Hi, several of the small-robot builders we supply want a strain wave gear reducer for one joint of a light arm. They buy the servo themselves. Our unit should bolt between arm, motor and next link, with no other bearing in the joint. It needs 50:1, 5.4 Nm rated with 2,000 rpm at the input, 18 Nm in starts and stops, and 35 Nm for the odd knock. The link puts up to 2,500 N sideways and 75 Nm of tilt on it, with the joint's axis level. Backlash under 30 arcseconds, and 8,000 hours at rated load. It works indoors in dust, 0 to 40 °C, and grease mustn't creep out round the turning joint.

Their parts are drawn, so these sizes are fixed. Arm and motor sit at the front: 50 h6 pilot, M3 on a 44 mm circle in twelve places 30° apart. They use eight and leave us every third. The motor is 100 W, 0.32 Nm rated, with an 8 mm shaft and 3 mm key, and its bearings can take a light end load. The link sits at the back: eight M3 through-bolts on a 64 mm circle, a 70 h7 outside pilot and a 52 H7 bore. They can still drill extra holes in the link. Keep it within 30 mm long over everything that sticks out, and under 450 g.

We expect 5,000 a year. They'll pay about €220, so it should cost us no more than €110 to make. We're a precision turning and grinding shop. We have no gear hob for teeth this fine and won't buy one, and assembly is one fitter at a bench without centring fixtures.

**Design reasoning**

**What the joint has to carry**

There are two separate load paths. Torque runs from the teeth to the link: 5.4 Nm all day, 18 Nm in starts and stops, 35 Nm rarely. The link's 2,500 N and 75 Nm run through the output bearing into the arm and should never reach the teeth.

The motor is no problem. 5.4 / 50 = 0.11 Nm before losses, against 0.32 Nm rated. In starts it needs 18 / 50 = 0.36 Nm plus losses, which is the servo's short-time range.

An oval with two lobes meshes at two opposite places, so the tooth counts differ by two. With the toothed ring on the arm held still, 100 flexible teeth in 102 fixed ones give 100 / 2 = 50, with the output turning against the input.

**Fitting a bearing between two bolt circles**

The link's bolts reach in to a radius of 30.25 mm with 3.5 mm holes. The arm's M3 threads reach out to 23.5 mm. The bearing has to live around there, and the length limit leaves it few millimetres.

One row of crossed rollers takes side load, thrust and tilt together. I use 38 rollers of 4 mm on a 50 mm circle. Two rows would be the usual way to resist tilt, but a second groove of this size is another 4.7 mm wide. My unit is 26.5 mm over its screw heads, so that makes 31.2 mm, past the limit.

By hand, tilt puts 4 × 75 / (0.707 × 0.025 × 38) = 447 N on the worst roller, and side load adds 4 × 2,500 / (0.707 × 38) = 372 N. That is about 820 N over 2.7 mm of track, or roughly 2,300 MPa of contact pressure. Hardened bearing steel stands about 4,000 MPa at rest; tempered steel would dent. Both rings are therefore 100Cr6, forged, turned, induction hardened at the track and ground.

A bought bearing in a housing would save grinding. But only 2.35 mm of steel lies between the groove's relief and the link's bolt holes, and a bearing ring and a housing wall would have to share it. So the outer ring is the housing, which also saves a piece.

The rollers still have to get in. A split ring needs another ground joint and more screws. I drill one 6 mm radial hole through the inner ring instead; a roller held at 45° is 5.2 mm tall over its chamfered corners and passes. A pinned plug closes the hole, and its groove is ground together with the ring's. It sits 7° below horizontal, at the side, where the weight and tilt of a hanging link press least.

**The part that bends**

The flexspline could be a cup or a hat. A cup ends in a small boss inside the gear. On a 20 mm bolt circle, 35 Nm is 3,500 N of shear, and a further plate would have to carry it out to the link. A hat's brim reaches the 64 mm circle directly, where the same torque is 1,094 N. I choose the hat.

The arm's threads limit the tooth ring from outside, so the teeth come out at module 0.35 on a circle of about 35 mm. The oval pushes them out 0.3 mm. They are stubs 0.45 mm high, engaging 0.35 mm on the long axis and passing 0.25 mm apart on the short one.

The wall is a compromise. Torque wants it thick: at 35 Nm the 0.2 mm tube sees 35,000 / (2π × 17.05² × 0.2) = 96 MPa of shear. Bending wants it thin: the 0.3 mm under the teeth sees 206,000 × 0.15 × 3 × 0.3 / 17.1² = 95 MPa before the roots concentrate it, and that grows with thickness. The diaphragm thins to 0.13 mm in its middle so that it gives there and spares the knee.

The material is 42CrMo4, tempered before cutting so that no quench distorts the teeth. With no fine hob, I cut them with short ring broaches. The tube's outside lies 0.1 mm below the tooth roots, so the broaches run out into air. The thin bore comes last, then peening. The circular spline is also tempered 42CrMo4, with its teeth broached straight through.

The tube leans as a cone: 0.3 mm of lift at the crown of the teeth becomes 0.3 × 21.1 / 17.6 = 0.36 mm at the mouth. The teeth are relieved at both ends to suit.

**Cam and centring**

A floating coupling between shaft and cam would forgive a motor that sits off centre. It also adds a hub and a sliding piece, and the €110 aim decides against it. The cam is one piece of C45, keyed to the shaft, under a bought flexible ball bearing of 25 × 33.9 × 6 mm. The motor's shaft centres it and must hold it endwise. The model has no screw or stop for that yet, and the cam's thrust must still be set against the motor's permitted end load.

The price of that choice is close fits. I estimate that the cam may run 0.027 mm off centre before the bearing's life suffers. The circular spline's spigot, 37.99 js6 in a 38 H6 seat, can take 0.017 mm of it, and the 50 mm pilot's position zone 0.0125 mm more. That makes 0.0295 mm before any dowel play, so spigots and seats must be paired by size and the whole chain summed again. Two dowels centre the flexspline on the outer ring, so the fitter needs no fixture.

Cams are made in lift steps of 0.005 mm and picked for a light preload in the teeth. That is how I control backlash without holding every tooth to a micrometre.

**Keeping grease where it belongs**

A bought 49 × 58 × 5 lip seal closes the front of the roller bearing. O-rings close the two bolted joints. A moulded inner seal keeps the gear's grease out of the rollers. All are nitrile, which suits 0 to 40 °C. The centre stays open for the shaft, so the customer's motor flange and link must close it. There are no cables in the unit, and none can pass through its centre.

**Putting it together**

The outer ring goes over the inner, then rollers, plug and pin. The lip seal enters from the front; the inner seal, large O-ring and flexspline from the back, with four screws. Then come the small O-ring, the circular spline and its four screws. The cam with its bearing goes in last, turned slowly. The mouth's ramp and the bearing's rounded corner give 0.45 mm of lead-in for the 0.3 mm oval. Rollers, tube and teeth are greased as they go in, the cam's bearing last. Two M4 holes let service draw the cam.

**Check against the brief**

- Ratio and interfaces: met. The link needs four extra 6.5 mm holes on its 64 mm circle, because my rear screw heads stand 3 mm proud.
- Length: met, 26.5 mm of 30 mm.
- Mass: met by estimate, about 400 g of 450 g.
- Link load: met by hand calculation at the rollers, missed at the worst of the arm's eight bolts without friction shims. There torque and side load add to 199 + 313 = 512 N each. Grade 12.9 M3 at 4 kN holds about 600 N by friction, so I specify that grade. But the tilt grows to 75 + 2.5 × 15.3 = 113 Nm at the arm's face and takes 113 / (4 × 0.022) = 1,284 N of clamping off the worst bolt, which then holds only about 410 N. In that case the pilots must take part of the side load. Their play lets the faces slip first, so friction shims must be added.
- 5.4, 18 and 35 Nm: to be tested. Shear is comfortable, but fatigue is the weak spot. I estimate a margin of 1.2 in the tooth roots at 35 Nm and 1.3 at the knee at 18 Nm, on an assumed limit before peening.
- Backlash: missed with a loose key, and to be tested, on every unit. A standard key's play in the cam's keyway reaches 0.0375 mm, which is 0.0375 / (4.6 × 50) rad = 34 arcseconds at the link against 30. The key must be fitted without play.
- 8,000 hours: to be tested at rated torque, missed if the full link load never lets up. I estimate about 10,500 hours for the cam's bearing with its fits at their tight limits. The output bearing sees 2,500 + 2 × 75 / 0.05 = 5,500 N at full link load, against a dynamic rating that I put at 5,800 N. That gives (5,800 / 5,500)^(10/3) = 1.2 million turns, or 500 hours at 40 rpm. For 8,000 hours of steady turning, the same sum must average no more than about 2,400 N. Full load for all those 19.2 million turns would take a rating of 5,500 × 19.2^(3/10) = 13,300 N, and a bearing that strong doesn't fit between the two bolt circles, so the model doesn't have it. Do your customers' links stay under the 2,400 N? I need that answer before release.
- Sealing: to be tested, with the centre closed by the customer.
- Cost: not costed. Pieces and bench time must be priced at 5,000 a year against the €110. The one-piece cam, the outer ring as housing and the dowels serve it.

One more fault stays open. The two dowel holes can be 0.025 mm out of pitch between rim and ring, with 0.002 mm of play, and spring the rim by 0.023 mm. One rim hole must become a slot.

The gear can also be driven backwards, and this joint's axis lies level, so without power the link would swing down on anyone below. The servo is theirs, so our data sheet makes a spring-applied brake in it a condition of use. A link that hangs on the joint with the full rated 5.4 Nm turns the motor's shaft with at most 5.4 / 50 = 0.11 Nm. I ask for a brake that holds at least twice that, 0.22 Nm, and more where their heaviest link needs it.

design.py (build123d, millimetres) builds the pieces and their assembly, and ends with product, the parts list, where each made piece names the folder of its shop programs. Its other words: bodies: what moves as one, the first standing still; joins: how the copies of a body hold; joints: a tree, each at 0 in the pose drawn; flexible: thin and springy; couples: gears, screws, belts and cables; order: each copy with the way it comes from, and how far; show: about six seconds of the product at work; stands: false if it is held, hung or bolted down; mounted: what a wall, door or bench holds; hosted: borne by the machine named in part_of; bends: pressed aside as the other moves; part_of: the larger machine; in_place: wound, tied or threaded where it sits; carries: the load of its use; yearly: how many are made in a year; spec: the ratings, loads, sizes and flows of such a product; turn: leaves its place by turning; tolerances: datums, sizes and fits that matter, by piece.

FILE: design.py
"""Strain wave gear unit, size 14, 50:1: hat flexspline, crossed roller bearing, keyed one-piece cam.

Every made ring is built about Z, with z = 0 on the unit's rear face and +Z toward its front.
"""
from math import cos, radians, sin, sqrt, tan

from build123d import *


EDGE = 0.3  # lead-in on pilots and outside edges
HOLE_EDGE = 0.15  # chamfer at the mouth of a hole
DRILL_POINT = 140
M3, M3_PITCH, M3_CORE = 3, 0.5, 2.5
M4, M4_PITCH, M4_CORE = 4, 0.7, 3.3
BOLT_HOLE = 3.5  # for the host's M3 bolts

# Faces along the axis
RIM_FACE = 2.5
RECESS_FLOOR = 4.3
OUTER_FACE = 16.5
INNER_FACE = 17.5
FRONT_FACE = 23.5

# Output flange: pilot 70 h7, 8 x M3 on PCD 64
FLANGE_D = 70
FLANGE_PCD, FLANGE_HOLES = 64, 8
# The factory screws' heads stand on the rear face: the host's flange clears them with four 6.5 holes on the same circle.
REAR_SCREWS, REAR_SCREW_LENGTH = 4, 6  # midway between flange holes
REAR_THREAD, REAR_DRILLED = 6, 7.5  # full thread ends 1 past the screw's tip
DOWELS, DOWEL_D, DOWEL_LENGTH, DOWEL_SUNK = 2, 3, 6, 0.5  # ISO 2338 m6; they centre and clock the flexspline
DOWEL_ANGLE = 180 / REAR_SCREWS
DOWEL_PLAY = 0.01  # in the rim; in the outer ring they are tight by their m6 oversize
DOWEL_SEAT, DOWEL_DRILL, DOWEL_DRILLED = 4.2, 2.8, 5

# Circular spline: pilot 50 h6, 8 x M3 on PCD 44, a factory screw in every third place
SPLINE_D = 50
SPLINE_PCD, SPLINE_PLACES = 44, 12
FRONT_SCREWS, FRONT_SCREW_LENGTH = 4, 6  # full thread ends 1 past the screw's tip
KNURLS, KNURL_DEPTH, KNURL_START = 30, 0.1, 0.5  # on the screws' heads
POCKET_WIDTH, POCKET_DEPTH = 6.2, 3.3
SPIGOT_SEAT_D, SPIGOT_LENGTH, SPIGOT_PLAY = 38, 2, 0.01  # js6 in an H6 seat; it centres the teeth on the bearing
SPIGOT_D = SPIGOT_SEAT_D - SPIGOT_PLAY
SPIGOT_END = INNER_FACE - SPIGOT_LENGTH

# Flexspline
FLEX_BORE = 33.9
FLEX_WALL, TOOTH_RIM = 0.2, 0.3  # of tube, knee and the diaphragm's edges, and under the teeth
DIAPHRAGM_WAIST = 0.13  # the diaphragm gives in its middle, which spares the knee
FLEX_KNEE, FLEX_ROOT_FILLET = 1, 0.5
FLEX_LEAD_IN, FLEX_LEAD_LENGTH = 0.15, 0.4  # with the wave bearing's corner it takes an oval of 0.45
RIM_BORE = 52  # rear pilot 52 H7
TEETH_START, TEETH_RAMP = 16, 1.5
KNEE_CENTRE = (FLEX_BORE / 2 + FLEX_WALL + FLEX_KNEE, RIM_FACE + FLEX_KNEE)
ROOT_CENTRE = (RIM_BORE / 2 - FLEX_ROOT_FILLET, RIM_FACE - FLEX_WALL - FLEX_ROOT_FILLET)
WAIST = ((KNEE_CENTRE[0] + ROOT_CENTRE[0]) / 2, RIM_FACE - DIAPHRAGM_WAIST)

# Teeth: stubs of module 0.35 with fully rounded roots.
# On the oval's long axis they engage 0.35 deep; on its short axis their tips pass 0.25 apart.
FLEX_TEETH, SPLINE_TEETH = 100, 102
RATIO = -FLEX_TEETH / (SPLINE_TEETH - FLEX_TEETH)  # turns of the cam for one of the output
DEFLECTION = 0.3  # the oval stands so far outside its mean circle on the long axis
TOOTH_HEIGHT, TIP_CLEARANCE, FLANK_ANGLE = 0.45, 0.1, 25
TIP_RELIEF, TIP_RELIEF_R, TIP_RELIEF_ARC = 0.15, 0.8, 20  # each flank's top curves away, so the tips enter mesh 0.01 clear
FLANK_ROOM = 0.002  # a side on the long axis, and none 7 degrees from it; cams are picked by their lift for a light preload
# The tube flexes as a cone, 0.23 at the teeth's rear end and 0.356 at the mouth, so both ends are relieved
TEETH_CROWN = 20  # where the teeth stand highest
TIP_DROP = 0.15  # behind the crown the tips fall away
MOUTH_SINK = 0.05  # ahead of it the whole profile tapers in, and lies level once the cone has lifted it
FLEX_ROOT_R = FLEX_BORE / 2 + TOOTH_RIM
FLEX_PITCH_R = FLEX_ROOT_R + TOOTH_HEIGHT / 2
FLEX_TIP_R = FLEX_ROOT_R + TOOTH_HEIGHT
HALF_TOOTH = FLEX_PITCH_R * sin(radians(90 / FLEX_TEETH))  # tooth and gap are alike at half height
SPLINE_TIP_R = FLEX_ROOT_R + DEFLECTION + TIP_CLEARANCE
SPLINE_ROOT_R = SPLINE_TIP_R + TOOTH_HEIGHT
TOOTH_BAND = [(FLEX_TIP_R - MOUTH_SINK, FRONT_FACE), (FLEX_TIP_R, TEETH_CROWN), (FLEX_TIP_R - TIP_DROP, TEETH_START),
              (FLEX_BORE / 2 + FLEX_WALL, TEETH_START - TEETH_RAMP)]

# Crossed roller bearing
ROLLER_PCD, ROLLER_Z = 50, 8.2
ROLLERS, ROLLER_D, ROLLER_LENGTH, ROLLER_EDGE = 38, 4, 3.8, 0.2
# The tracks have no play: rollers are picked by diameter for a light preload.
TRACK_DEPTH = ROLLER_D / sqrt(2)  # from the roller circle to the apex of each 90 degree groove
RELIEF_WIDTH, RELIEF_DEPTH = 0.8, 2.9  # wheel run-out at the apex, from the roller circle
OUTER_BORE, INNER_BORE = 51, 36.6
SPIGOT_SEAT_DEPTH = 2.5
FRONT_THREAD, FRONT_DRILLED = 5.8, 6.6
PLUG_HOLE, PLUG_PLAY, PLUG_LENGTH, PLUG_FOOT_R = 6, 0.005, 6, 18.4  # the plug is ground to suit its hole
PIN_D, PIN_LENGTH, PIN_GRIP = 2, 8, 0.02  # an oversize hardened dowel, pressed in the ring and size on size in the plug
PIN_R, PIN_SUNK = 20.2, 0.2
PIN_SEAT, PIN_DRILL, PIN_DRILLED = 8.5, 1.8, 9.2

# Lip seal TC 49 x 58 x 5, DIN 3760 form AS
SEAL_BORE, SEAL_D, SEAL_WIDTH = 49, 58, 5
SEAL_FLOOR = OUTER_FACE - SEAL_WIDTH
SEAT_FILLET, SEAL_LEAD_IN = 0.5, 0.8  # sleeve and lips slide on over ramps of 20 degrees
SEAL_BAND = (26.3, 28.2)  # radii of the flat band on its face
SEAL_RECESSES, SEAL_RECESS_ANGLE, SEAL_RECESS_DEPTH = 12, 7, 0.3
SEAL_STEP, SEAL_DIP = 0.2, 0.5  # how far the face sinks outside and inside that band
SEAL_SLEEVE, SEAL_WEB, SEAL_GRIP = 1.3, 1.4, 0.1  # sleeve and lips are squeezed by the grip
LIP_HEIGHT, LIP_LAND, LIP_END = 0.8, 0.3, 0.4
GARTER_R, GARTER_Z, GARTER_D = 26.1, 1.4, 1.2
SEAL_INSERT = [(28.1, 0.8), (28.5, 0.8), (28.5, 4.4), (26, 4.4), (26, 4), (28.1, 4)]

# Inner seal and O-rings
RECESS_D = 54.4
INNER_SEAL_D, INNER_SEAL_BORE, INNER_SEAL_WEB = 54, 47.2, 1
BEAD_R, BEAD_FOOT, BEAD_TIP, BEAD_SQUEEZE = 26.3, 1.2, 0.5, 0.45  # squeezed by a fifth
WIPER_R, WIPER_ROOT, WIPER_END, WIPER_BEND = 22, 2, 0.6, 0.3  # an overhanging lip, bent back by the inner ring
WIPER_EDGE = (WIPER_R, RECESS_FLOOR + WIPER_BEND - WIPER_END)
REAR_ORING = (56, 1)  # bore, cord
REAR_GROOVE_WIDTH, REAR_GROOVE_DEPTH = 1.5, 0.8
FRONT_ORING = (38, 0.6)
FRONT_GROOVE_WIDTH, FRONT_GROOVE_DEPTH = 0.9, 0.48

# Wave generator: bore 8 H7, keyway 3 JS9 to DIN 6885
CAM_D, CAM_GRIP, CAM_FACE = 25, 0.02, 23.2
SHAFT_D, KEY_WIDTH, KEY_FLOOR = 8, 3, 5.4
PULL_PCD, PULL_HOLES, PULL_MOUTH = 18, 2, 4.5
WAVE_WIDTH, WAVE_RING, WAVE_EDGE = 6, 0.8, 0.15
WAVE_CORNER = 0.3  # of the outer ring, which opens the flexspline's mouth
WAVE_PLAY = 0.02  # a side in the free bearing, class C5
RUNNING_PLAY = WAVE_PLAY - CAM_GRIP / 2  # what the press on the cam leaves of it
CAM_LIFT = DEFLECTION + RUNNING_PLAY  # the cam takes that play up on its long axis, and the balls run free on the short one
LIFT_STEP = 0.005  # between grades of cam; all have the same girth, so the press and the play stay
CAM_SHOULDER = CAM_FACE - WAVE_WIDTH
SHOULDER_D, SHOULDER_LENGTH = 26.4, 0.4
RETAINER_D, RETAINER_LENGTH = 30, 0.8  # flange that keeps the cage on its balls
CAM_BACK = CAM_SHOULDER - SHOULDER_LENGTH - RETAINER_LENGTH
BALLS, BALL_D, RACE_R = 23, 3.175, 1.65  # 1/8 inch balls
BALL_R, BALL_Z = (CAM_D + FLEX_BORE) / 4, CAM_FACE - WAVE_WIDTH / 2
CAGE_WALL, CAGE_BACK, CAGE_FINGER, CAGE_POCKET = 1.2, 2.8, 0.9, 3.55  # back and finger from the balls' plane
GREASE_D = 33.4
GREASE_DEPTH = 4.2

FLANGE_ANGLE, SPLINE_ANGLE, SEAL_ANGLE = 19, 8, 11
LONG_AXIS_ANGLE, PULL_ANGLE, KEY_ANGLE = 45, 9, 273
OUTPUT_ANGLE = FLANGE_ANGLE - 180 / FLANGE_HOLES  # of the first rear screw
# The flexspline's first gap, clocked so that its teeth stand in the circular spline's gaps on the long axis
FLEX_GAP_ANGLE = LONG_AXIS_ANGLE + (SPLINE_ANGLE - LONG_AXIS_ANGLE) * SPLINE_TEETH / FLEX_TEETH - OUTPUT_ANGLE + 180 / FLEX_TEETH

ON_FLOOR = (Align.CENTER, Align.CENTER, Align.MIN)
HANGING = (Align.CENTER, Align.CENTER, Align.MAX)


def polar(r, angle):
    return r * cos(radians(angle)), r * sin(radians(angle))


def bolt_circle(pcd, count, first=0):
    return [polar(pcd / 2, first + 360 * k / count) for k in range(count)]


def section(points):
    """A half section through (r, z) points, to be revolved about Z."""
    with BuildSketch(Plane.XZ) as half:
        with BuildLine():
            Polyline(*points, close=True)
        make_face()
    return half.sketch


def track(side, land_r, depth=TRACK_DEPTH):
    """The roller groove from rear to front, sunk into a land: side is 1 in the outer ring and -1 in the inner."""
    apex = ROLLER_PCD / 2 + side * depth
    half = [(land_r, abs(apex - land_r)), (apex - side * RELIEF_WIDTH / 2, RELIEF_WIDTH / 2),
            (ROLLER_PCD / 2 + side * RELIEF_DEPTH, RELIEF_WIDTH / 2)]
    return [(r, ROLLER_Z - h) for r, h in half] + [(r, ROLLER_Z + h) for r, h in half[::-1]]


def seal_ramp(r, face, side):
    """What is cut from the front edge of a seal's seat (side 1) or land (side -1)."""
    return section([(r, face - SEAL_LEAD_IN), (r + side * EDGE, face), (r, face)])


def blind_hole(drill, drilled, size, depth):
    """A chamfered hole toward -Z that ends in the drill's point, tapped, reamed or ground to size over a depth."""
    mouth, point = size / 2, drill / 2 / tan(radians(DRILL_POINT / 2))
    with BuildPart() as hole:
        revolve(section([(0, 0), (mouth + HOLE_EDGE, 0), (mouth, -HOLE_EDGE), (mouth, -depth), (drill / 2, -depth),
                         (drill / 2, -drilled), (0, -drilled - point)]))
    return hole.part


def tooth_gap(root_r, pitch_r, half, angle):
    """One gap between teeth, on X and twice half wide at pitch_r: a full round root, straight flanks, and arcs that relieve the tips."""
    way, lean = (1 if pitch_r > root_r else -1), radians(angle)
    radius = (half - abs(pitch_r - root_r) * tan(lean)) / tan(radians(45 - angle / 2))
    rise, across = radius * (1 - sin(lean)), radius * cos(lean)
    with BuildSketch() as gap:
        with BuildLine():
            root = ThreePointArc((root_r + way * rise, -across), (root_r, 0), (root_r + way * rise, across))
            flank = PolarLine(root @ 1, (TOOTH_HEIGHT - TIP_RELIEF - rise) / cos(lean), direction=root % 1)
            relief = JernArc(flank @ 1, flank % 1, TIP_RELIEF_R, way * TIP_RELIEF_ARC)
            mirror([flank, relief], Plane.XZ)
            Line(relief @ 1, ((relief @ 1).X, -(relief @ 1).Y))
        make_face()
    return gap.sketch


def flex_gap():
    return tooth_gap(FLEX_ROOT_R, FLEX_PITCH_R, HALF_TOOTH, FLANK_ANGLE + 180 / FLEX_TEETH)


def spline_gap():
    """It takes a flexspline tooth that is pushed out by the deflection."""
    return tooth_gap(SPLINE_ROOT_R, FLEX_PITCH_R + DEFLECTION, HALF_TOOTH + FLANK_ROOM, FLANK_ANGLE)


def oval(r, lift):
    """Scale factors that spring a thin ring of radius r to an oval of this lift, long axis on X."""
    return 1 + lift / r, 1 - lift / r, 1


def ball_places():
    angles = [360 * k / BALLS for k in range(BALLS)]
    return [Pos(*polar(BALL_R + CAM_LIFT * cos(radians(2 * a)), a), BALL_Z) for a in angles]


def rims(part, *diameters):
    """The round edges of these diameters."""
    return [e for e in part.edges().filter_by(GeomType.CIRCLE) if any(abs(2 * e.radius - d) < 1e-4 for d in diameters)]


def at_z(edges, *levels):
    return [e for e in edges if any(abs(e.center().Z - z) < 1e-4 for z in levels)]


def make_outer_ring():
    with BuildPart() as ring:
        with BuildSketch(Plane.XY.offset(RIM_FACE)):
            Circle(FLANGE_D / 2)
            Circle(OUTER_BORE / 2, mode=Mode.SUBTRACT)
        extrude(amount=OUTER_FACE - RIM_FACE)
        with Locations((0, 0, SEAL_FLOOR)):
            Cylinder(SEAL_D / 2, SEAL_WIDTH, align=ON_FLOOR, mode=Mode.SUBTRACT)
        with Locations((0, 0, RIM_FACE)):  # recess for the inner seal
            Cylinder(RECESS_D / 2, RECESS_FLOOR - RIM_FACE, align=ON_FLOOR, mode=Mode.SUBTRACT)
        chamfer(rims(ring, FLANGE_D, OUTER_BORE), EDGE)
        revolve(seal_ramp(SEAL_D / 2, OUTER_FACE, 1), mode=Mode.SUBTRACT)
        fillet(at_z(rims(ring, SEAL_D), SEAL_FLOOR) + at_z(rims(ring, RECESS_D), RECESS_FLOOR), SEAT_FILLET)
        revolve(section(track(1, OUTER_BORE / 2)), mode=Mode.SUBTRACT)
        with BuildSketch(Plane.XY.offset(RIM_FACE)):  # O-ring groove
            Circle(REAR_ORING[0] / 2 + REAR_GROOVE_WIDTH)
            Circle(REAR_ORING[0] / 2, mode=Mode.SUBTRACT)
        extrude(amount=REAR_GROOVE_DEPTH, mode=Mode.SUBTRACT)
        front, rear = Plane.XY.offset(OUTER_FACE), Plane((0, 0, RIM_FACE), (1, 0, 0), (0, 0, -1))
        with Locations(front, rear), PolarLocations(FLANGE_PCD / 2, FLANGE_HOLES, 180 / FLANGE_HOLES):
            CounterSinkHole(BOLT_HOLE / 2, BOLT_HOLE / 2 + HOLE_EDGE, counter_sink_angle=90)
        with Locations(rear), PolarLocations(FLANGE_PCD / 2, REAR_SCREWS):
            add(blind_hole(M3_CORE, REAR_DRILLED, M3, REAR_THREAD), mode=Mode.SUBTRACT)
        with Locations(rear), PolarLocations(FLANGE_PCD / 2, DOWELS, -DOWEL_ANGLE):
            add(blind_hole(DOWEL_DRILL, DOWEL_DRILLED, DOWEL_D, DOWEL_SEAT), mode=Mode.SUBTRACT)
    return ring.part


def make_inner_ring():
    with BuildPart() as ring:
        with BuildSketch(Plane.XY.offset(RECESS_FLOOR)):
            Circle(SEAL_BORE / 2)
            Circle(INNER_BORE / 2, mode=Mode.SUBTRACT)
        extrude(amount=INNER_FACE - RECESS_FLOOR)
        with Locations((0, 0, INNER_FACE)):  # seats of the spigot and its O-ring
            Cylinder(SPIGOT_SEAT_D / 2, SPIGOT_SEAT_DEPTH, align=HANGING, mode=Mode.SUBTRACT)
            Cylinder(SPIGOT_SEAT_D / 2 + FRONT_GROOVE_WIDTH, FRONT_GROOVE_DEPTH, align=HANGING, mode=Mode.SUBTRACT)
        chamfer(at_z(rims(ring, SEAL_BORE), RECESS_FLOOR) + rims(ring, INNER_BORE), EDGE)
        revolve(seal_ramp(SEAL_BORE / 2, INNER_FACE, -1), mode=Mode.SUBTRACT)
        revolve(section(track(-1, SEAL_BORE / 2)), mode=Mode.SUBTRACT)
        with Locations((0, 0, INNER_FACE)), PolarLocations(SPLINE_PCD / 2, SPLINE_PLACES, 180 / SPLINE_PLACES):
            add(blind_hole(M3_CORE, FRONT_DRILLED, M3, FRONT_THREAD), mode=Mode.SUBTRACT)
        with BuildSketch(Plane.YZ), Locations((0, ROLLER_Z)):  # loading hole for the rollers
            Circle(PLUG_HOLE / 2)
        extrude(amount=SEAL_BORE, mode=Mode.SUBTRACT)
        with Locations(Location((PIN_R, 0, RECESS_FLOOR), (180, 0, 0))):
            add(blind_hole(PIN_DRILL, PIN_DRILLED, PIN_D, PIN_SEAT), mode=Mode.SUBTRACT)
    return ring.part


def make_loading_plug():
    """Closes the loading hole and carries its share of the inner groove, ground flush with the ring's."""
    with BuildPart() as plug:
        with BuildSketch(Plane.YZ.offset(PLUG_FOOT_R)), Locations((0, ROLLER_Z)):
            Circle((PLUG_HOLE - PLUG_PLAY) / 2)
        extrude(amount=PLUG_LENGTH)
        chamfer(rims(plug, PLUG_HOLE - PLUG_PLAY), EDGE)
        revolve(section(track(-1, ROLLER_PCD / 2)), mode=Mode.SUBTRACT)
        with Locations((PIN_R, 0, ROLLER_Z)):
            Hole((PIN_D + PIN_GRIP) / 2)
    return plug.part


def make_circular_spline():
    with BuildPart() as spline:
        with BuildSketch(Plane.XY.offset(INNER_FACE)):
            Circle(SPLINE_D / 2)
        extrude(amount=FRONT_FACE - INNER_FACE)
        with Locations((0, 0, INNER_FACE)):
            Cylinder(SPIGOT_D / 2, SPIGOT_LENGTH, align=HANGING)
        chamfer(rims(spline, SPLINE_D) + at_z(rims(spline, SPIGOT_D), SPIGOT_END), EDGE)
        with Locations((0, 0, SPIGOT_END)):  # lead-in for the flexspline's teeth
            Cone(SPLINE_TIP_R + EDGE, SPLINE_TIP_R - EDGE, 2 * EDGE, align=ON_FLOOR, mode=Mode.SUBTRACT)
        gap = spline_gap()
        with BuildSketch(Plane.XY.offset(SPIGOT_END)):
            Circle(SPLINE_TIP_R)
            with PolarLocations(0, SPLINE_TEETH):
                add(gap)
        extrude(amount=FRONT_FACE - SPIGOT_END, mode=Mode.SUBTRACT)
        with BuildSketch(Plane.XY.offset(FRONT_FACE)), PolarLocations(SPLINE_D / 2, FRONT_SCREWS):
            SlotCenterToCenter(SPLINE_D - SPLINE_PCD, POCKET_WIDTH)
        extrude(amount=-POCKET_DEPTH, mode=Mode.SUBTRACT)
        with Locations((0, 0, FRONT_FACE)), PolarLocations(SPLINE_PCD / 2, SPLINE_PLACES):
            CounterSinkHole(BOLT_HOLE / 2, BOLT_HOLE / 2 + HOLE_EDGE, counter_sink_angle=90)
    return spline.part


def make_flexspline():
    """Rim, diaphragm and toothed tube in one."""
    # Drawn relaxed and round, as machined; in use the wave generator springs its mouth oval by DEFLECTION
    bore, tube, web = FLEX_BORE / 2, FLEX_BORE / 2 + FLEX_WALL, RIM_FACE - FLEX_WALL
    (knee_r, knee_z), (root_r, root_z) = KNEE_CENTRE, ROOT_CENTRE
    gap, taper = Plane.XY.offset(TEETH_CROWN) * flex_gap(), Vector(-MOUTH_SINK, 0, FRONT_FACE - TEETH_CROWN)
    with BuildPart() as groove:
        extrude(gap, amount=TEETH_CROWN - TEETH_START + TEETH_RAMP, dir=(0, 0, -1))
        extrude(gap, amount=taper.length + EDGE, dir=taper.normalized())
    with BuildPart() as hat:
        with BuildSketch(Plane.XZ):
            with BuildLine():
                Polyline((RIM_BORE / 2, root_z), (RIM_BORE / 2, 0), (FLANGE_D / 2, 0), (FLANGE_D / 2, RIM_FACE), (knee_r, RIM_FACE))
                RadiusArc((knee_r, RIM_FACE), (tube, knee_z), FLEX_KNEE)
                Polyline((tube, knee_z), *TOOTH_BAND[::-1], (bore + FLEX_LEAD_IN, FRONT_FACE), (bore, FRONT_FACE - FLEX_LEAD_LENGTH), (bore, knee_z))
                RadiusArc((knee_r, web), (bore, knee_z), FLEX_KNEE + FLEX_WALL)
                ThreePointArc((knee_r, web), WAIST, (root_r, web))
                RadiusArc((root_r, web), (RIM_BORE / 2, root_z), FLEX_ROOT_FILLET)
            make_face()
        revolve()
        chamfer(rims(hat, FLANGE_D) + at_z(rims(hat, RIM_BORE), 0), EDGE)
        with PolarLocations(FLANGE_PCD / 2, FLANGE_HOLES, 180 / FLANGE_HOLES):
            Hole(BOLT_HOLE / 2)
        with PolarLocations(FLANGE_PCD / 2, REAR_SCREWS):
            Hole(BOLT_HOLE / 2)
        with PolarLocations(FLANGE_PCD / 2, DOWELS, DOWEL_ANGLE):
            Hole((DOWEL_D + DOWEL_PLAY) / 2)
        with PolarLocations(0, FLEX_TEETH, FLEX_GAP_ANGLE):
            add(groove.part, mode=Mode.SUBTRACT)
    return hat.part


def make_cam():
    """Long axis on X."""
    mean = (CAM_D + CAM_GRIP) / 2
    with BuildPart() as cam:
        with BuildSketch(Plane.XY.offset(CAM_SHOULDER)):
            Ellipse(mean + CAM_LIFT, mean - CAM_LIFT)
        extrude(amount=WAVE_WIDTH)
        chamfer(cam.edges().group_by(Axis.Z)[-1], EDGE)
        with Locations((0, 0, CAM_SHOULDER)):
            Cylinder(SHOULDER_D / 2, SHOULDER_LENGTH, align=HANGING)
        with Locations((0, 0, CAM_BACK)):
            Cylinder(RETAINER_D / 2, RETAINER_LENGTH, align=ON_FLOOR)
        with Locations((0, 0, CAM_FACE)):
            Hole(SHAFT_D / 2)
            with PolarLocations(PULL_PCD / 2, PULL_HOLES, PULL_ANGLE - LONG_AXIS_ANGLE):
                CounterSinkHole(M4 / 2, PULL_MOUTH / 2, counter_sink_angle=90)
        chamfer(rims(cam, SHAFT_D), EDGE)
        with BuildSketch(Plane.XY.offset(CAM_BACK)), Locations(Rot(0, 0, KEY_ANGLE - LONG_AXIS_ANGLE)):
            Rectangle(KEY_FLOOR, KEY_WIDTH, align=(Align.MIN, Align.CENTER))
        extrude(amount=CAM_FACE - CAM_BACK, mode=Mode.SUBTRACT)
    return cam.part


def wave_ring(inside_r, corner, side, lift):
    """A thin ring of the flexible bearing, with its ball race, sprung oval: side is 1 for the outer ring and -1 for the inner."""
    race_floor = BALL_R + side * (BALL_D + WAVE_PLAY) / 2
    with BuildPart() as ring:
        with BuildSketch(Plane.XZ):
            with Locations((inside_r + WAVE_RING / 2, BALL_Z)):
                RectangleRounded(WAVE_RING, WAVE_WIDTH, corner)
            with Locations((race_floor - side * RACE_R, BALL_Z)):
                Circle(RACE_R, mode=Mode.SUBTRACT)
        revolve()
        scale(by=oval(inside_r + WAVE_RING / 2, lift), about=(0, 0, 0))
    return ring.part


def make_wave_inner_ring():
    return wave_ring(CAM_D / 2, WAVE_EDGE, -1, CAM_LIFT)


def make_wave_outer_ring():
    return wave_ring(FLEX_BORE / 2 - WAVE_RING, WAVE_CORNER, 1, DEFLECTION)


def make_wave_ball():
    with BuildPart() as ball:
        Sphere(BALL_D / 2)
    return ball.part


def make_wave_cage():
    """A back ring with fingers that snap over the balls; the pockets let them follow the oval."""
    with BuildPart() as cage:
        with BuildSketch(Plane.XY.offset(BALL_Z - CAGE_BACK)):
            Circle(BALL_R + CAGE_WALL / 2)
            Circle(BALL_R - CAGE_WALL / 2, mode=Mode.SUBTRACT)
        extrude(amount=CAGE_BACK + CAGE_FINGER)
        with Locations((0, 0, BALL_Z)), PolarLocations(BALL_R, BALLS):
            Cylinder(CAGE_POCKET / 2, 2 * CAGE_WALL, rotation=(0, 90, 0), mode=Mode.SUBTRACT)
    return cage.part


def make_grease():
    """The fill between the wave bearing's rings, which clings round the balls, and the bead over it."""
    inside, outside, floor = CAM_D / 2 + WAVE_RING, FLEX_BORE / 2 - WAVE_RING, CAM_FACE - GREASE_DEPTH
    with BuildPart() as fill:
        with BuildSketch(Plane.XZ):
            with BuildLine():
                Polyline((inside, CAM_FACE), (inside, floor), (outside, floor), (outside, CAM_FACE), (GREASE_D / 2, CAM_FACE))
                ThreePointArc((GREASE_D / 2, CAM_FACE), ((inside + GREASE_D / 2) / 2, FRONT_FACE), (inside, CAM_FACE))
            make_face()
        revolve()
        scale(by=oval(BALL_R, CAM_LIFT), about=(0, 0, 0))
        with Locations(*ball_places()):
            Sphere(RACE_R, rotation=(0, 0, 90), mode=Mode.SUBTRACT)
        with BuildSketch(Plane.XY.offset(BALL_Z + CAGE_FINGER)):  # the cage's lane
            Circle(BALL_R + CAGE_WALL / 2)
            Circle(BALL_R - CAGE_WALL / 2, mode=Mode.SUBTRACT)
        extrude(amount=-WAVE_WIDTH, mode=Mode.SUBTRACT)
    return fill.part


def make_lip_seal():
    """Rubber body: outer sleeve, face with its recesses, dust lip and sprung main lip. z = 0 is its back."""
    lip, seat, top = SEAL_BORE / 2 - SEAL_GRIP, SEAL_D / 2 + SEAL_GRIP, SEAL_WIDTH
    band_in, band_out = SEAL_BAND
    step, web, inside, collar = top - SEAL_STEP, top - SEAL_WEB, seat - SEAL_SLEEVE, GARTER_R + GARTER_D / 6
    sleeve = [(inside, 0), (seat - SEAT_FILLET, 0), (seat, 2 * SEAT_FILLET), (seat, step - EDGE), (seat - EDGE, step)]
    face = [(band_out + SEAL_STEP, step), (band_out, top), (band_in, top), (band_in - SEAL_DIP, top - SEAL_DIP), (lip, step)]
    lips = [(lip, step - LIP_LAND), (lip + LIP_HEIGHT, web), (lip, GARTER_Z + LIP_LAND / 2), (lip, GARTER_Z - LIP_LAND / 2),
            (lip + LIP_HEIGHT, LIP_END)]
    hollow = [(collar, LIP_END), (collar, web), (inside, web)]
    with BuildPart() as seal:
        revolve(section(sleeve + face + lips + hollow))
        add([make_seal_insert(), make_seal_garter()], mode=Mode.SUBTRACT)
        floor, near, far = top - SEAL_RECESS_DEPTH, band_in + SEAL_STEP, band_out - SEAL_STEP
        recess = revolve(section([(near, floor), (far, floor), (far, top), (near, top)]), revolution_arc=SEAL_RECESS_ANGLE, mode=Mode.PRIVATE)
        with PolarLocations(0, SEAL_RECESSES, -SEAL_RECESS_ANGLE / 2):
            add(recess, mode=Mode.SUBTRACT)
    return seal.part


def make_seal_insert():
    with BuildPart() as insert:
        revolve(section(SEAL_INSERT))
    return insert.part


def make_seal_garter():
    with BuildPart() as garter:
        with Locations((0, 0, GARTER_Z)):
            Torus(GARTER_R, GARTER_D / 2)
    return garter.part


def make_inner_seal():
    """Keeps the gear's grease out of the rollers: a bead clamped between rim and outer ring, and a lip on the inner ring's back."""
    bore, web, crest = INNER_SEAL_BORE / 2, RIM_FACE + INNER_SEAL_WEB, RECESS_FLOOR + BEAD_SQUEEZE
    with BuildPart() as seal:
        with BuildSketch(Plane.XY.offset(RIM_FACE)):
            Circle(INNER_SEAL_D / 2)
            Circle(bore, mode=Mode.SUBTRACT)
        extrude(amount=INNER_SEAL_WEB)
        revolve(section([(BEAD_R - BEAD_FOOT / 2, web), (BEAD_R + BEAD_FOOT / 2, web),
                         (BEAD_R + BEAD_TIP / 2, crest), (BEAD_R - BEAD_TIP / 2, crest)]))
        revolve(section([(bore, web), (bore + WIPER_ROOT, web), (WIPER_R + WIPER_END, RECESS_FLOOR + WIPER_BEND), WIPER_EDGE]))
    return seal.part


def make_roller():
    with BuildPart() as roller:
        Cylinder(ROLLER_D / 2, ROLLER_LENGTH)
        chamfer(rims(roller, ROLLER_D), ROLLER_EDGE)
    return roller.part


def make_pin(diameter, length):
    with BuildPart() as pin:
        Cylinder(diameter / 2, length, align=ON_FLOOR)
        chamfer(rims(pin, diameter), diameter / 10)
    return pin.part


def make_o_ring(bore, cord):
    with BuildPart() as ring:
        Torus((bore + cord) / 2, cord / 2)
    return ring.part


def make_screw(length):
    head_d, head, key, socket = 5.5, 3, 2.5, 1.65  # ISO 4762 M3
    with BuildPart() as screw:
        Cylinder(head_d / 2, head, align=ON_FLOOR)
        chamfer(at_z(rims(screw, head_d), head), EDGE)
        with BuildSketch(Plane.XY.offset(KNURL_START)), PolarLocations(head_d / 2, KNURLS, 180 / KNURLS):
            RegularPolygon(KNURL_DEPTH, 4)
        extrude(amount=head, mode=Mode.SUBTRACT)
        Cylinder(M3 / 2, length, align=HANGING)
        chamfer(at_z(rims(screw, M3), -length), EDGE)
        with BuildSketch(Plane.XY.offset(head)):
            RegularPolygon(key / 2, 6, major_radius=False)
        extrude(amount=-socket, mode=Mode.SUBTRACT)
        with Locations((0, 0, head)):
            Cone(0, M3 / 2, M3 / 2, align=HANGING, mode=Mode.SUBTRACT)
    return screw.part


# The unit's axis lies along y, with its front toward -y.
AXIS_Z = FLANGE_D / 2
UNIT = Location((0, 0, AXIS_Z), (90, 0, 0))
PLUG_ANGLE = SPLINE_ANGLE - 180 / SPLINE_PLACES  # at the side, where the link's weight and tilt load the rollers least
OUTPUT = UNIT * Rot(0, 0, OUTPUT_ANGLE)
INNER = UNIT * Rot(0, 0, PLUG_ANGLE)
SPLINE = UNIT * Rot(0, 0, SPLINE_ANGLE)
SEAL = UNIT * Location((0, 0, SEAL_FLOOR), (0, 0, SEAL_ANGLE))
WAVE = UNIT * Rot(0, 0, LONG_AXIS_ANGLE)
ROLLER_ANGLES = [360 * k / ROLLERS for k in range(ROLLERS)]  # from the loading hole

if __name__ == "__main__":
    roller, ball, dowel = make_roller(), make_wave_ball(), make_pin(DOWEL_D, DOWEL_LENGTH)
    front_screw, rear_screw = make_screw(FRONT_SCREW_LENGTH), make_screw(REAR_SCREW_LENGTH)
    crossed = [Rot(0, 0, a) * Location((ROLLER_PCD / 2, 0, ROLLER_Z), (0, 45 * (-1) ** k, 0)) for k, a in enumerate(ROLLER_ANGLES)]
    assembly = Compound(children=[
        SPLINE * make_circular_spline(),  # Circular spline-1
        INNER * make_inner_ring(),  # Inner ring-1
        INNER * make_loading_plug(),  # Loading plug-1
        INNER * Pos(PIN_R, 0, RECESS_FLOOR + PIN_SUNK) * make_pin(PIN_D + PIN_GRIP, PIN_LENGTH),  # Plug pin-1
        *[INNER * place * roller for place in crossed],  # Roller
        UNIT * Pos(0, 0, INNER_FACE - FRONT_GROOVE_DEPTH / 2) * make_o_ring(*FRONT_ORING),  # Front O-ring-1
        *[UNIT * Pos(x, y, FRONT_FACE - POCKET_DEPTH) * front_screw for x, y in bolt_circle(SPLINE_PCD, FRONT_SCREWS, SPLINE_ANGLE)],  # Front screw
        OUTPUT * make_outer_ring(),  # Outer ring-1
        OUTPUT * make_flexspline(),  # Flexspline-1
        *[OUTPUT * Pos(x, y, DOWEL_SUNK) * dowel for x, y in bolt_circle(FLANGE_PCD, DOWELS, DOWEL_ANGLE)],  # Dowel
        OUTPUT * make_inner_seal(),  # Inner seal-1
        UNIT * Pos(0, 0, RIM_FACE + REAR_GROOVE_DEPTH / 2) * make_o_ring(*REAR_ORING),  # Rear O-ring-1
        *[OUTPUT * place * Rot(180, 0, 0) * rear_screw for place in PolarLocations(FLANGE_PCD / 2, REAR_SCREWS)],  # Rear screw
        SEAL * make_lip_seal(),  # Lip seal-1
        SEAL * make_seal_insert(),  # Seal insert-1
        SEAL * make_seal_garter(),  # Seal garter-1
        WAVE * make_cam(),  # Cam-1
        WAVE * make_wave_inner_ring(),  # Wave bearing inner ring-1
        WAVE * make_wave_outer_ring(),  # Wave bearing outer ring-1
        WAVE * make_wave_cage(),  # Wave bearing cage-1
        *[WAVE * place * ball for place in ball_places()],  # Wave bearing ball
        WAVE * make_grease(),  # Grease-1
    ])


def copies(name, count):
    return [f"{name}-{k + 1}" for k in range(count)]


FRONT, REAR, CENTRE = [0, -1, 0], [0, 1, 0], [0, -ROLLER_Z, AXIS_Z]
INWARD = polar(-ROLLER_PCD / 4, PLUG_ANGLE)
LOADING_PATH = [[INWARD[0], 0, INWARD[1]], [0, FRONT_FACE, 0]]
WAVE_BEARING = f"flexible ball bearing {CAM_D} x {FLEX_BORE} x {WAVE_WIDTH}, play C5"
WAVE_RUNNING = ["Wave bearing inner ring-1", "Wave bearing cage-1", *copies("Wave bearing ball", BALLS)]
SHAFT_SEAL = f"shaft seal TC {SEAL_BORE} x {SEAL_D} x {SEAL_WIDTH} NBR"
SEAL_PARTS = ["Lip seal-1", "Seal insert-1", "Seal garter-1"]
BRIGHT = "#cfd0d2 bright steel"
GROUND_ZONE, REAMED_ZONE, TURNED_ZONE = 0.01, 0.015, 0.025  # of position, on the faces that centre the splines and the motor
SPIGOT_Z = INNER_FACE - SPIGOT_LENGTH / 2
DOWEL_PLACES = bolt_circle(FLANGE_PCD, DOWELS, DOWEL_ANGLE)

product = {
    "name": "Strain wave gear reducer, size 14, 50:1",
    "yearly": 5000,
    "pieces": {
        "Outer ring": {"folder": "outer_ring", "material": "bearing steel 100Cr6", "finish": BRIGHT},
        "Inner ring": {"folder": "inner_ring", "material": "bearing steel 100Cr6", "finish": BRIGHT},
        "Loading plug": {"folder": "loading_plug", "material": "bearing steel 100Cr6", "finish": BRIGHT},
        "Circular spline": {"folder": "circular_spline", "material": "alloy steel 42CrMo4", "finish": BRIGHT},
        "Flexspline": {"folder": "flexspline", "material": "alloy steel 42CrMo4", "finish": BRIGHT},
        "Cam": {"folder": "cam", "material": "steel C45", "finish": BRIGHT},
        "Inner seal": {"folder": "inner_seal", "material": "rubber NBR", "finish": "black rubber"},
        "Roller": {"bought": f"bearing roller {ROLLER_D} x {ROLLER_LENGTH}, hardened and ground", "material": "bearing steel 100Cr6", "finish": BRIGHT, "grams": 0.37},
        "Wave bearing inner ring": {"bought": WAVE_BEARING, "material": "bearing steel 100Cr6", "finish": BRIGHT, "grams": 3, "flexible": True},
        "Wave bearing outer ring": {"bought": WAVE_BEARING, "material": "bearing steel 100Cr6", "finish": BRIGHT, "grams": 3.8, "flexible": True},
        "Wave bearing ball": {"bought": WAVE_BEARING, "material": "bearing steel 100Cr6", "finish": BRIGHT, "grams": 0.13},
        "Wave bearing cage": {"bought": WAVE_BEARING, "material": "PA6-GF30", "finish": "#d8cfb4 plastic", "grams": 0.3},
        "Lip seal": {"bought": SHAFT_SEAL, "material": "rubber NBR", "finish": "black rubber", "grams": 2.3},
        "Seal insert": {"bought": SHAFT_SEAL, "material": "steel DC01", "finish": BRIGHT, "grams": 3.1},
        "Seal garter": {"bought": SHAFT_SEAL, "material": "spring steel", "finish": BRIGHT, "grams": 0.6},
        "Grease": {"bought": "lithium soap grease NLGI 2, yellow", "material": "grease", "finish": "#f2ea30 plastic", "grams": 0.7},
        "Front O-ring": {"bought": "ORING {}x{}".format(*FRONT_ORING), "material": "rubber NBR"},
        "Rear O-ring": {"bought": "ORING {}x{}".format(*REAR_ORING), "material": "rubber NBR"},
        "Front screw": {"bought": f"ISO4762 M3x{FRONT_SCREW_LENGTH}", "finish": "zinc steel"},
        "Rear screw": {"bought": f"ISO4762 M3x{REAR_SCREW_LENGTH}", "finish": "zinc steel"},
        "Plug pin": {"bought": f"dowel pin {PIN_D + PIN_GRIP} x {PIN_LENGTH}, oversize, hardened and ground", "material": "bearing steel 100Cr6", "finish": BRIGHT, "grams": 0.2},
        "Dowel": {"bought": f"ISO2338 {DOWEL_D}x{DOWEL_LENGTH}", "finish": BRIGHT},
    },
    # The cam is rigid on the motor's shaft, so every fit from the host's pilots to the teeth is held close.
    "tolerances": {
        "Circular spline": {"features": [{"at": [SPIGOT_D / 2, 0, SPIGOT_Z], "size": "js6"},
                                         {"at": [SPLINE_D / 2, 0, (INNER_FACE + FRONT_FACE - POCKET_DEPTH) / 2], "size": "h6", "position": TURNED_ZONE}]},
        "Inner ring": {"features": [{"at": [SPIGOT_SEAT_D / 2, 0, SPIGOT_Z], "size": "H6", "position": GROUND_ZONE}]},
        "Outer ring": {"features": [{"at": [x, y, RIM_FACE + DOWEL_SEAT / 2], "size": "H6", "position": GROUND_ZONE} for x, y in DOWEL_PLACES]},
        "Flexspline": {"features": [{"at": [RIM_BORE / 2, 0, RIM_FACE / 2], "size": "H7", "position": TURNED_ZONE},
                                    *[{"at": [x, y, RIM_FACE / 2], "size": "H7", "position": REAMED_ZONE} for x, y in DOWEL_PLACES]]},
    },
    "bodies": {
        "frame": ["Circular spline-1", "Inner ring-1"],
        "output": ["Outer ring-1", "Flexspline-1", "Inner seal-1", "Rear O-ring-1", *copies("Rear screw", REAR_SCREWS), *SEAL_PARTS,
                   *copies("Dowel", DOWELS), "Wave bearing outer ring-1"],
        "wave generator": ["Cam-1", *WAVE_RUNNING, "Grease-1"],
    },
    # All eight screws take threadlocker, and anaerobic sealant closes the gaps round the plug and its pin; neither is listed
    "joins": [
        ["Plug pin-1", "Inner ring-1", "press"],
        *[[dowel, "Outer ring-1", "press"] for dowel in copies("Dowel", DOWELS)],
        ["Lip seal-1", "Outer ring-1", "press"],
        ["Wave bearing inner ring-1", "Cam-1", "press"],  # a light fit, lest it pinch the balls, backed by retaining compound
        ["Wave bearing outer ring-1", "Flexspline-1", "press"],  # a push fit, size on size, that the sprung tube grips
    ],
    "joints": [
        {"name": "output", "type": "hinge", "on": "frame", "moves": "output", "at": CENTRE, "axis": FRONT},
        # The motor's shaft centres the cam and holds it along the axis.
        {"name": "input", "type": "hinge", "on": "frame", "moves": "wave generator", "at": [0, -BALL_Z, AXIS_Z], "axis": FRONT, "hosted": True},
    ],
    # Cam, inner ring, balls and outer ring push the flexspline into the fixed circular spline: it falls back two teeth a turn.
    "couples": [{"follows": "output", "drive": "input", "ratio": 1 / RATIO, "between": ["Flexspline-1", "Cam-1"]}],
    "bends": [["Wave bearing outer ring-1", name] for name in copies("Wave bearing ball", BALLS)],
    "order": [
        {"put": ["Inner ring-1"]},
        {"group": "housing", "steps": [{"put": ["Outer ring-1"]}, {"put": copies("Dowel", DOWELS), "from": REAR, "travel": 10}]},
        {"put": ["@housing"], "from": FRONT, "travel": 20},
        # Each roller goes through the loading hole and is pushed round the track to its place.
        *[{"put": [f"Roller-{k + 1}"], "turn": {"at": CENTRE, "axis": FRONT, "angle": -ROLLER_ANGLES[k]}, "path": LOADING_PATH}
          for k in range(ROLLERS - 1, 0, -1)],
        {"put": ["Roller-1"], "path": LOADING_PATH},
        {"put": ["Loading plug-1"], "path": LOADING_PATH},
        {"put": ["Plug pin-1"], "from": REAR, "travel": 15},
        {"put": SEAL_PARTS, "from": FRONT, "travel": 15},
        {"put": ["Inner seal-1", "Rear O-ring-1"], "from": REAR, "travel": 10},
        {"put": ["Flexspline-1"], "from": REAR, "travel": 30},
        {"put": copies("Rear screw", REAR_SCREWS), "from": REAR, "travel": 15},
        {"put": ["Front O-ring-1"], "from": FRONT, "travel": 15},
        {"put": ["Circular spline-1"], "from": FRONT, "travel": 20},
        {"put": copies("Front screw", FRONT_SCREWS), "from": FRONT, "travel": 15},
        {"group": "wave generator", "steps": [{"put": ["Cam-1"]}, {"put": [*WAVE_RUNNING, "Wave bearing outer ring-1"], "from": FRONT, "travel": 15}]},
        {"put": ["@wave generator"], "from": FRONT, "travel": 20},  # it is turned as it enters, and springs the tube oval
        {"put": ["Grease-1"], "in_place": "poured"},  # pressed in from a nozzle
    ],
    "show": [{"move": {"input": 3600}, "seconds": 4.5, "steady": True}, {"move": {"input": 2520}, "seconds": 2}],
    "carries": [{"on": ["Outer ring-1"], "newtons": 2500}],
    "stands": False,
    "mounted": ["Circular spline-1"],  # by eight of the host's bolts, which pass through it into the inner ring
    "part_of": "robot joint with its servo motor",
    "spec": {
        "grams": 400,
        "size": [FLANGE_D, None, FLANGE_D],
        "mates": [["Outer ring-1", f"PCD {FLANGE_PCD}"], ["Circular spline-1", f"PCD {SPLINE_PCD}"], ["Inner ring-1", "M3"], ["Cam-1", "M4"]],
        "loads": [{"joint": "output", "newton_metres": 35},  # momentary; 18 in starts and stops, 5.4 rated
                  {"on": "Outer ring-1", "newtons": 2500, "way": [0, 0, -1], "at": [0, 30 - ROLLER_Z, AXIS_Z]}],  # 75 N m of tilt
        "work": [{"drive": "input", "by": "motor", "out": "output", "travel": 360 / abs(RATIO), "newtons": 5400, "rated": 320}],  # a 100 W servo
    },
}
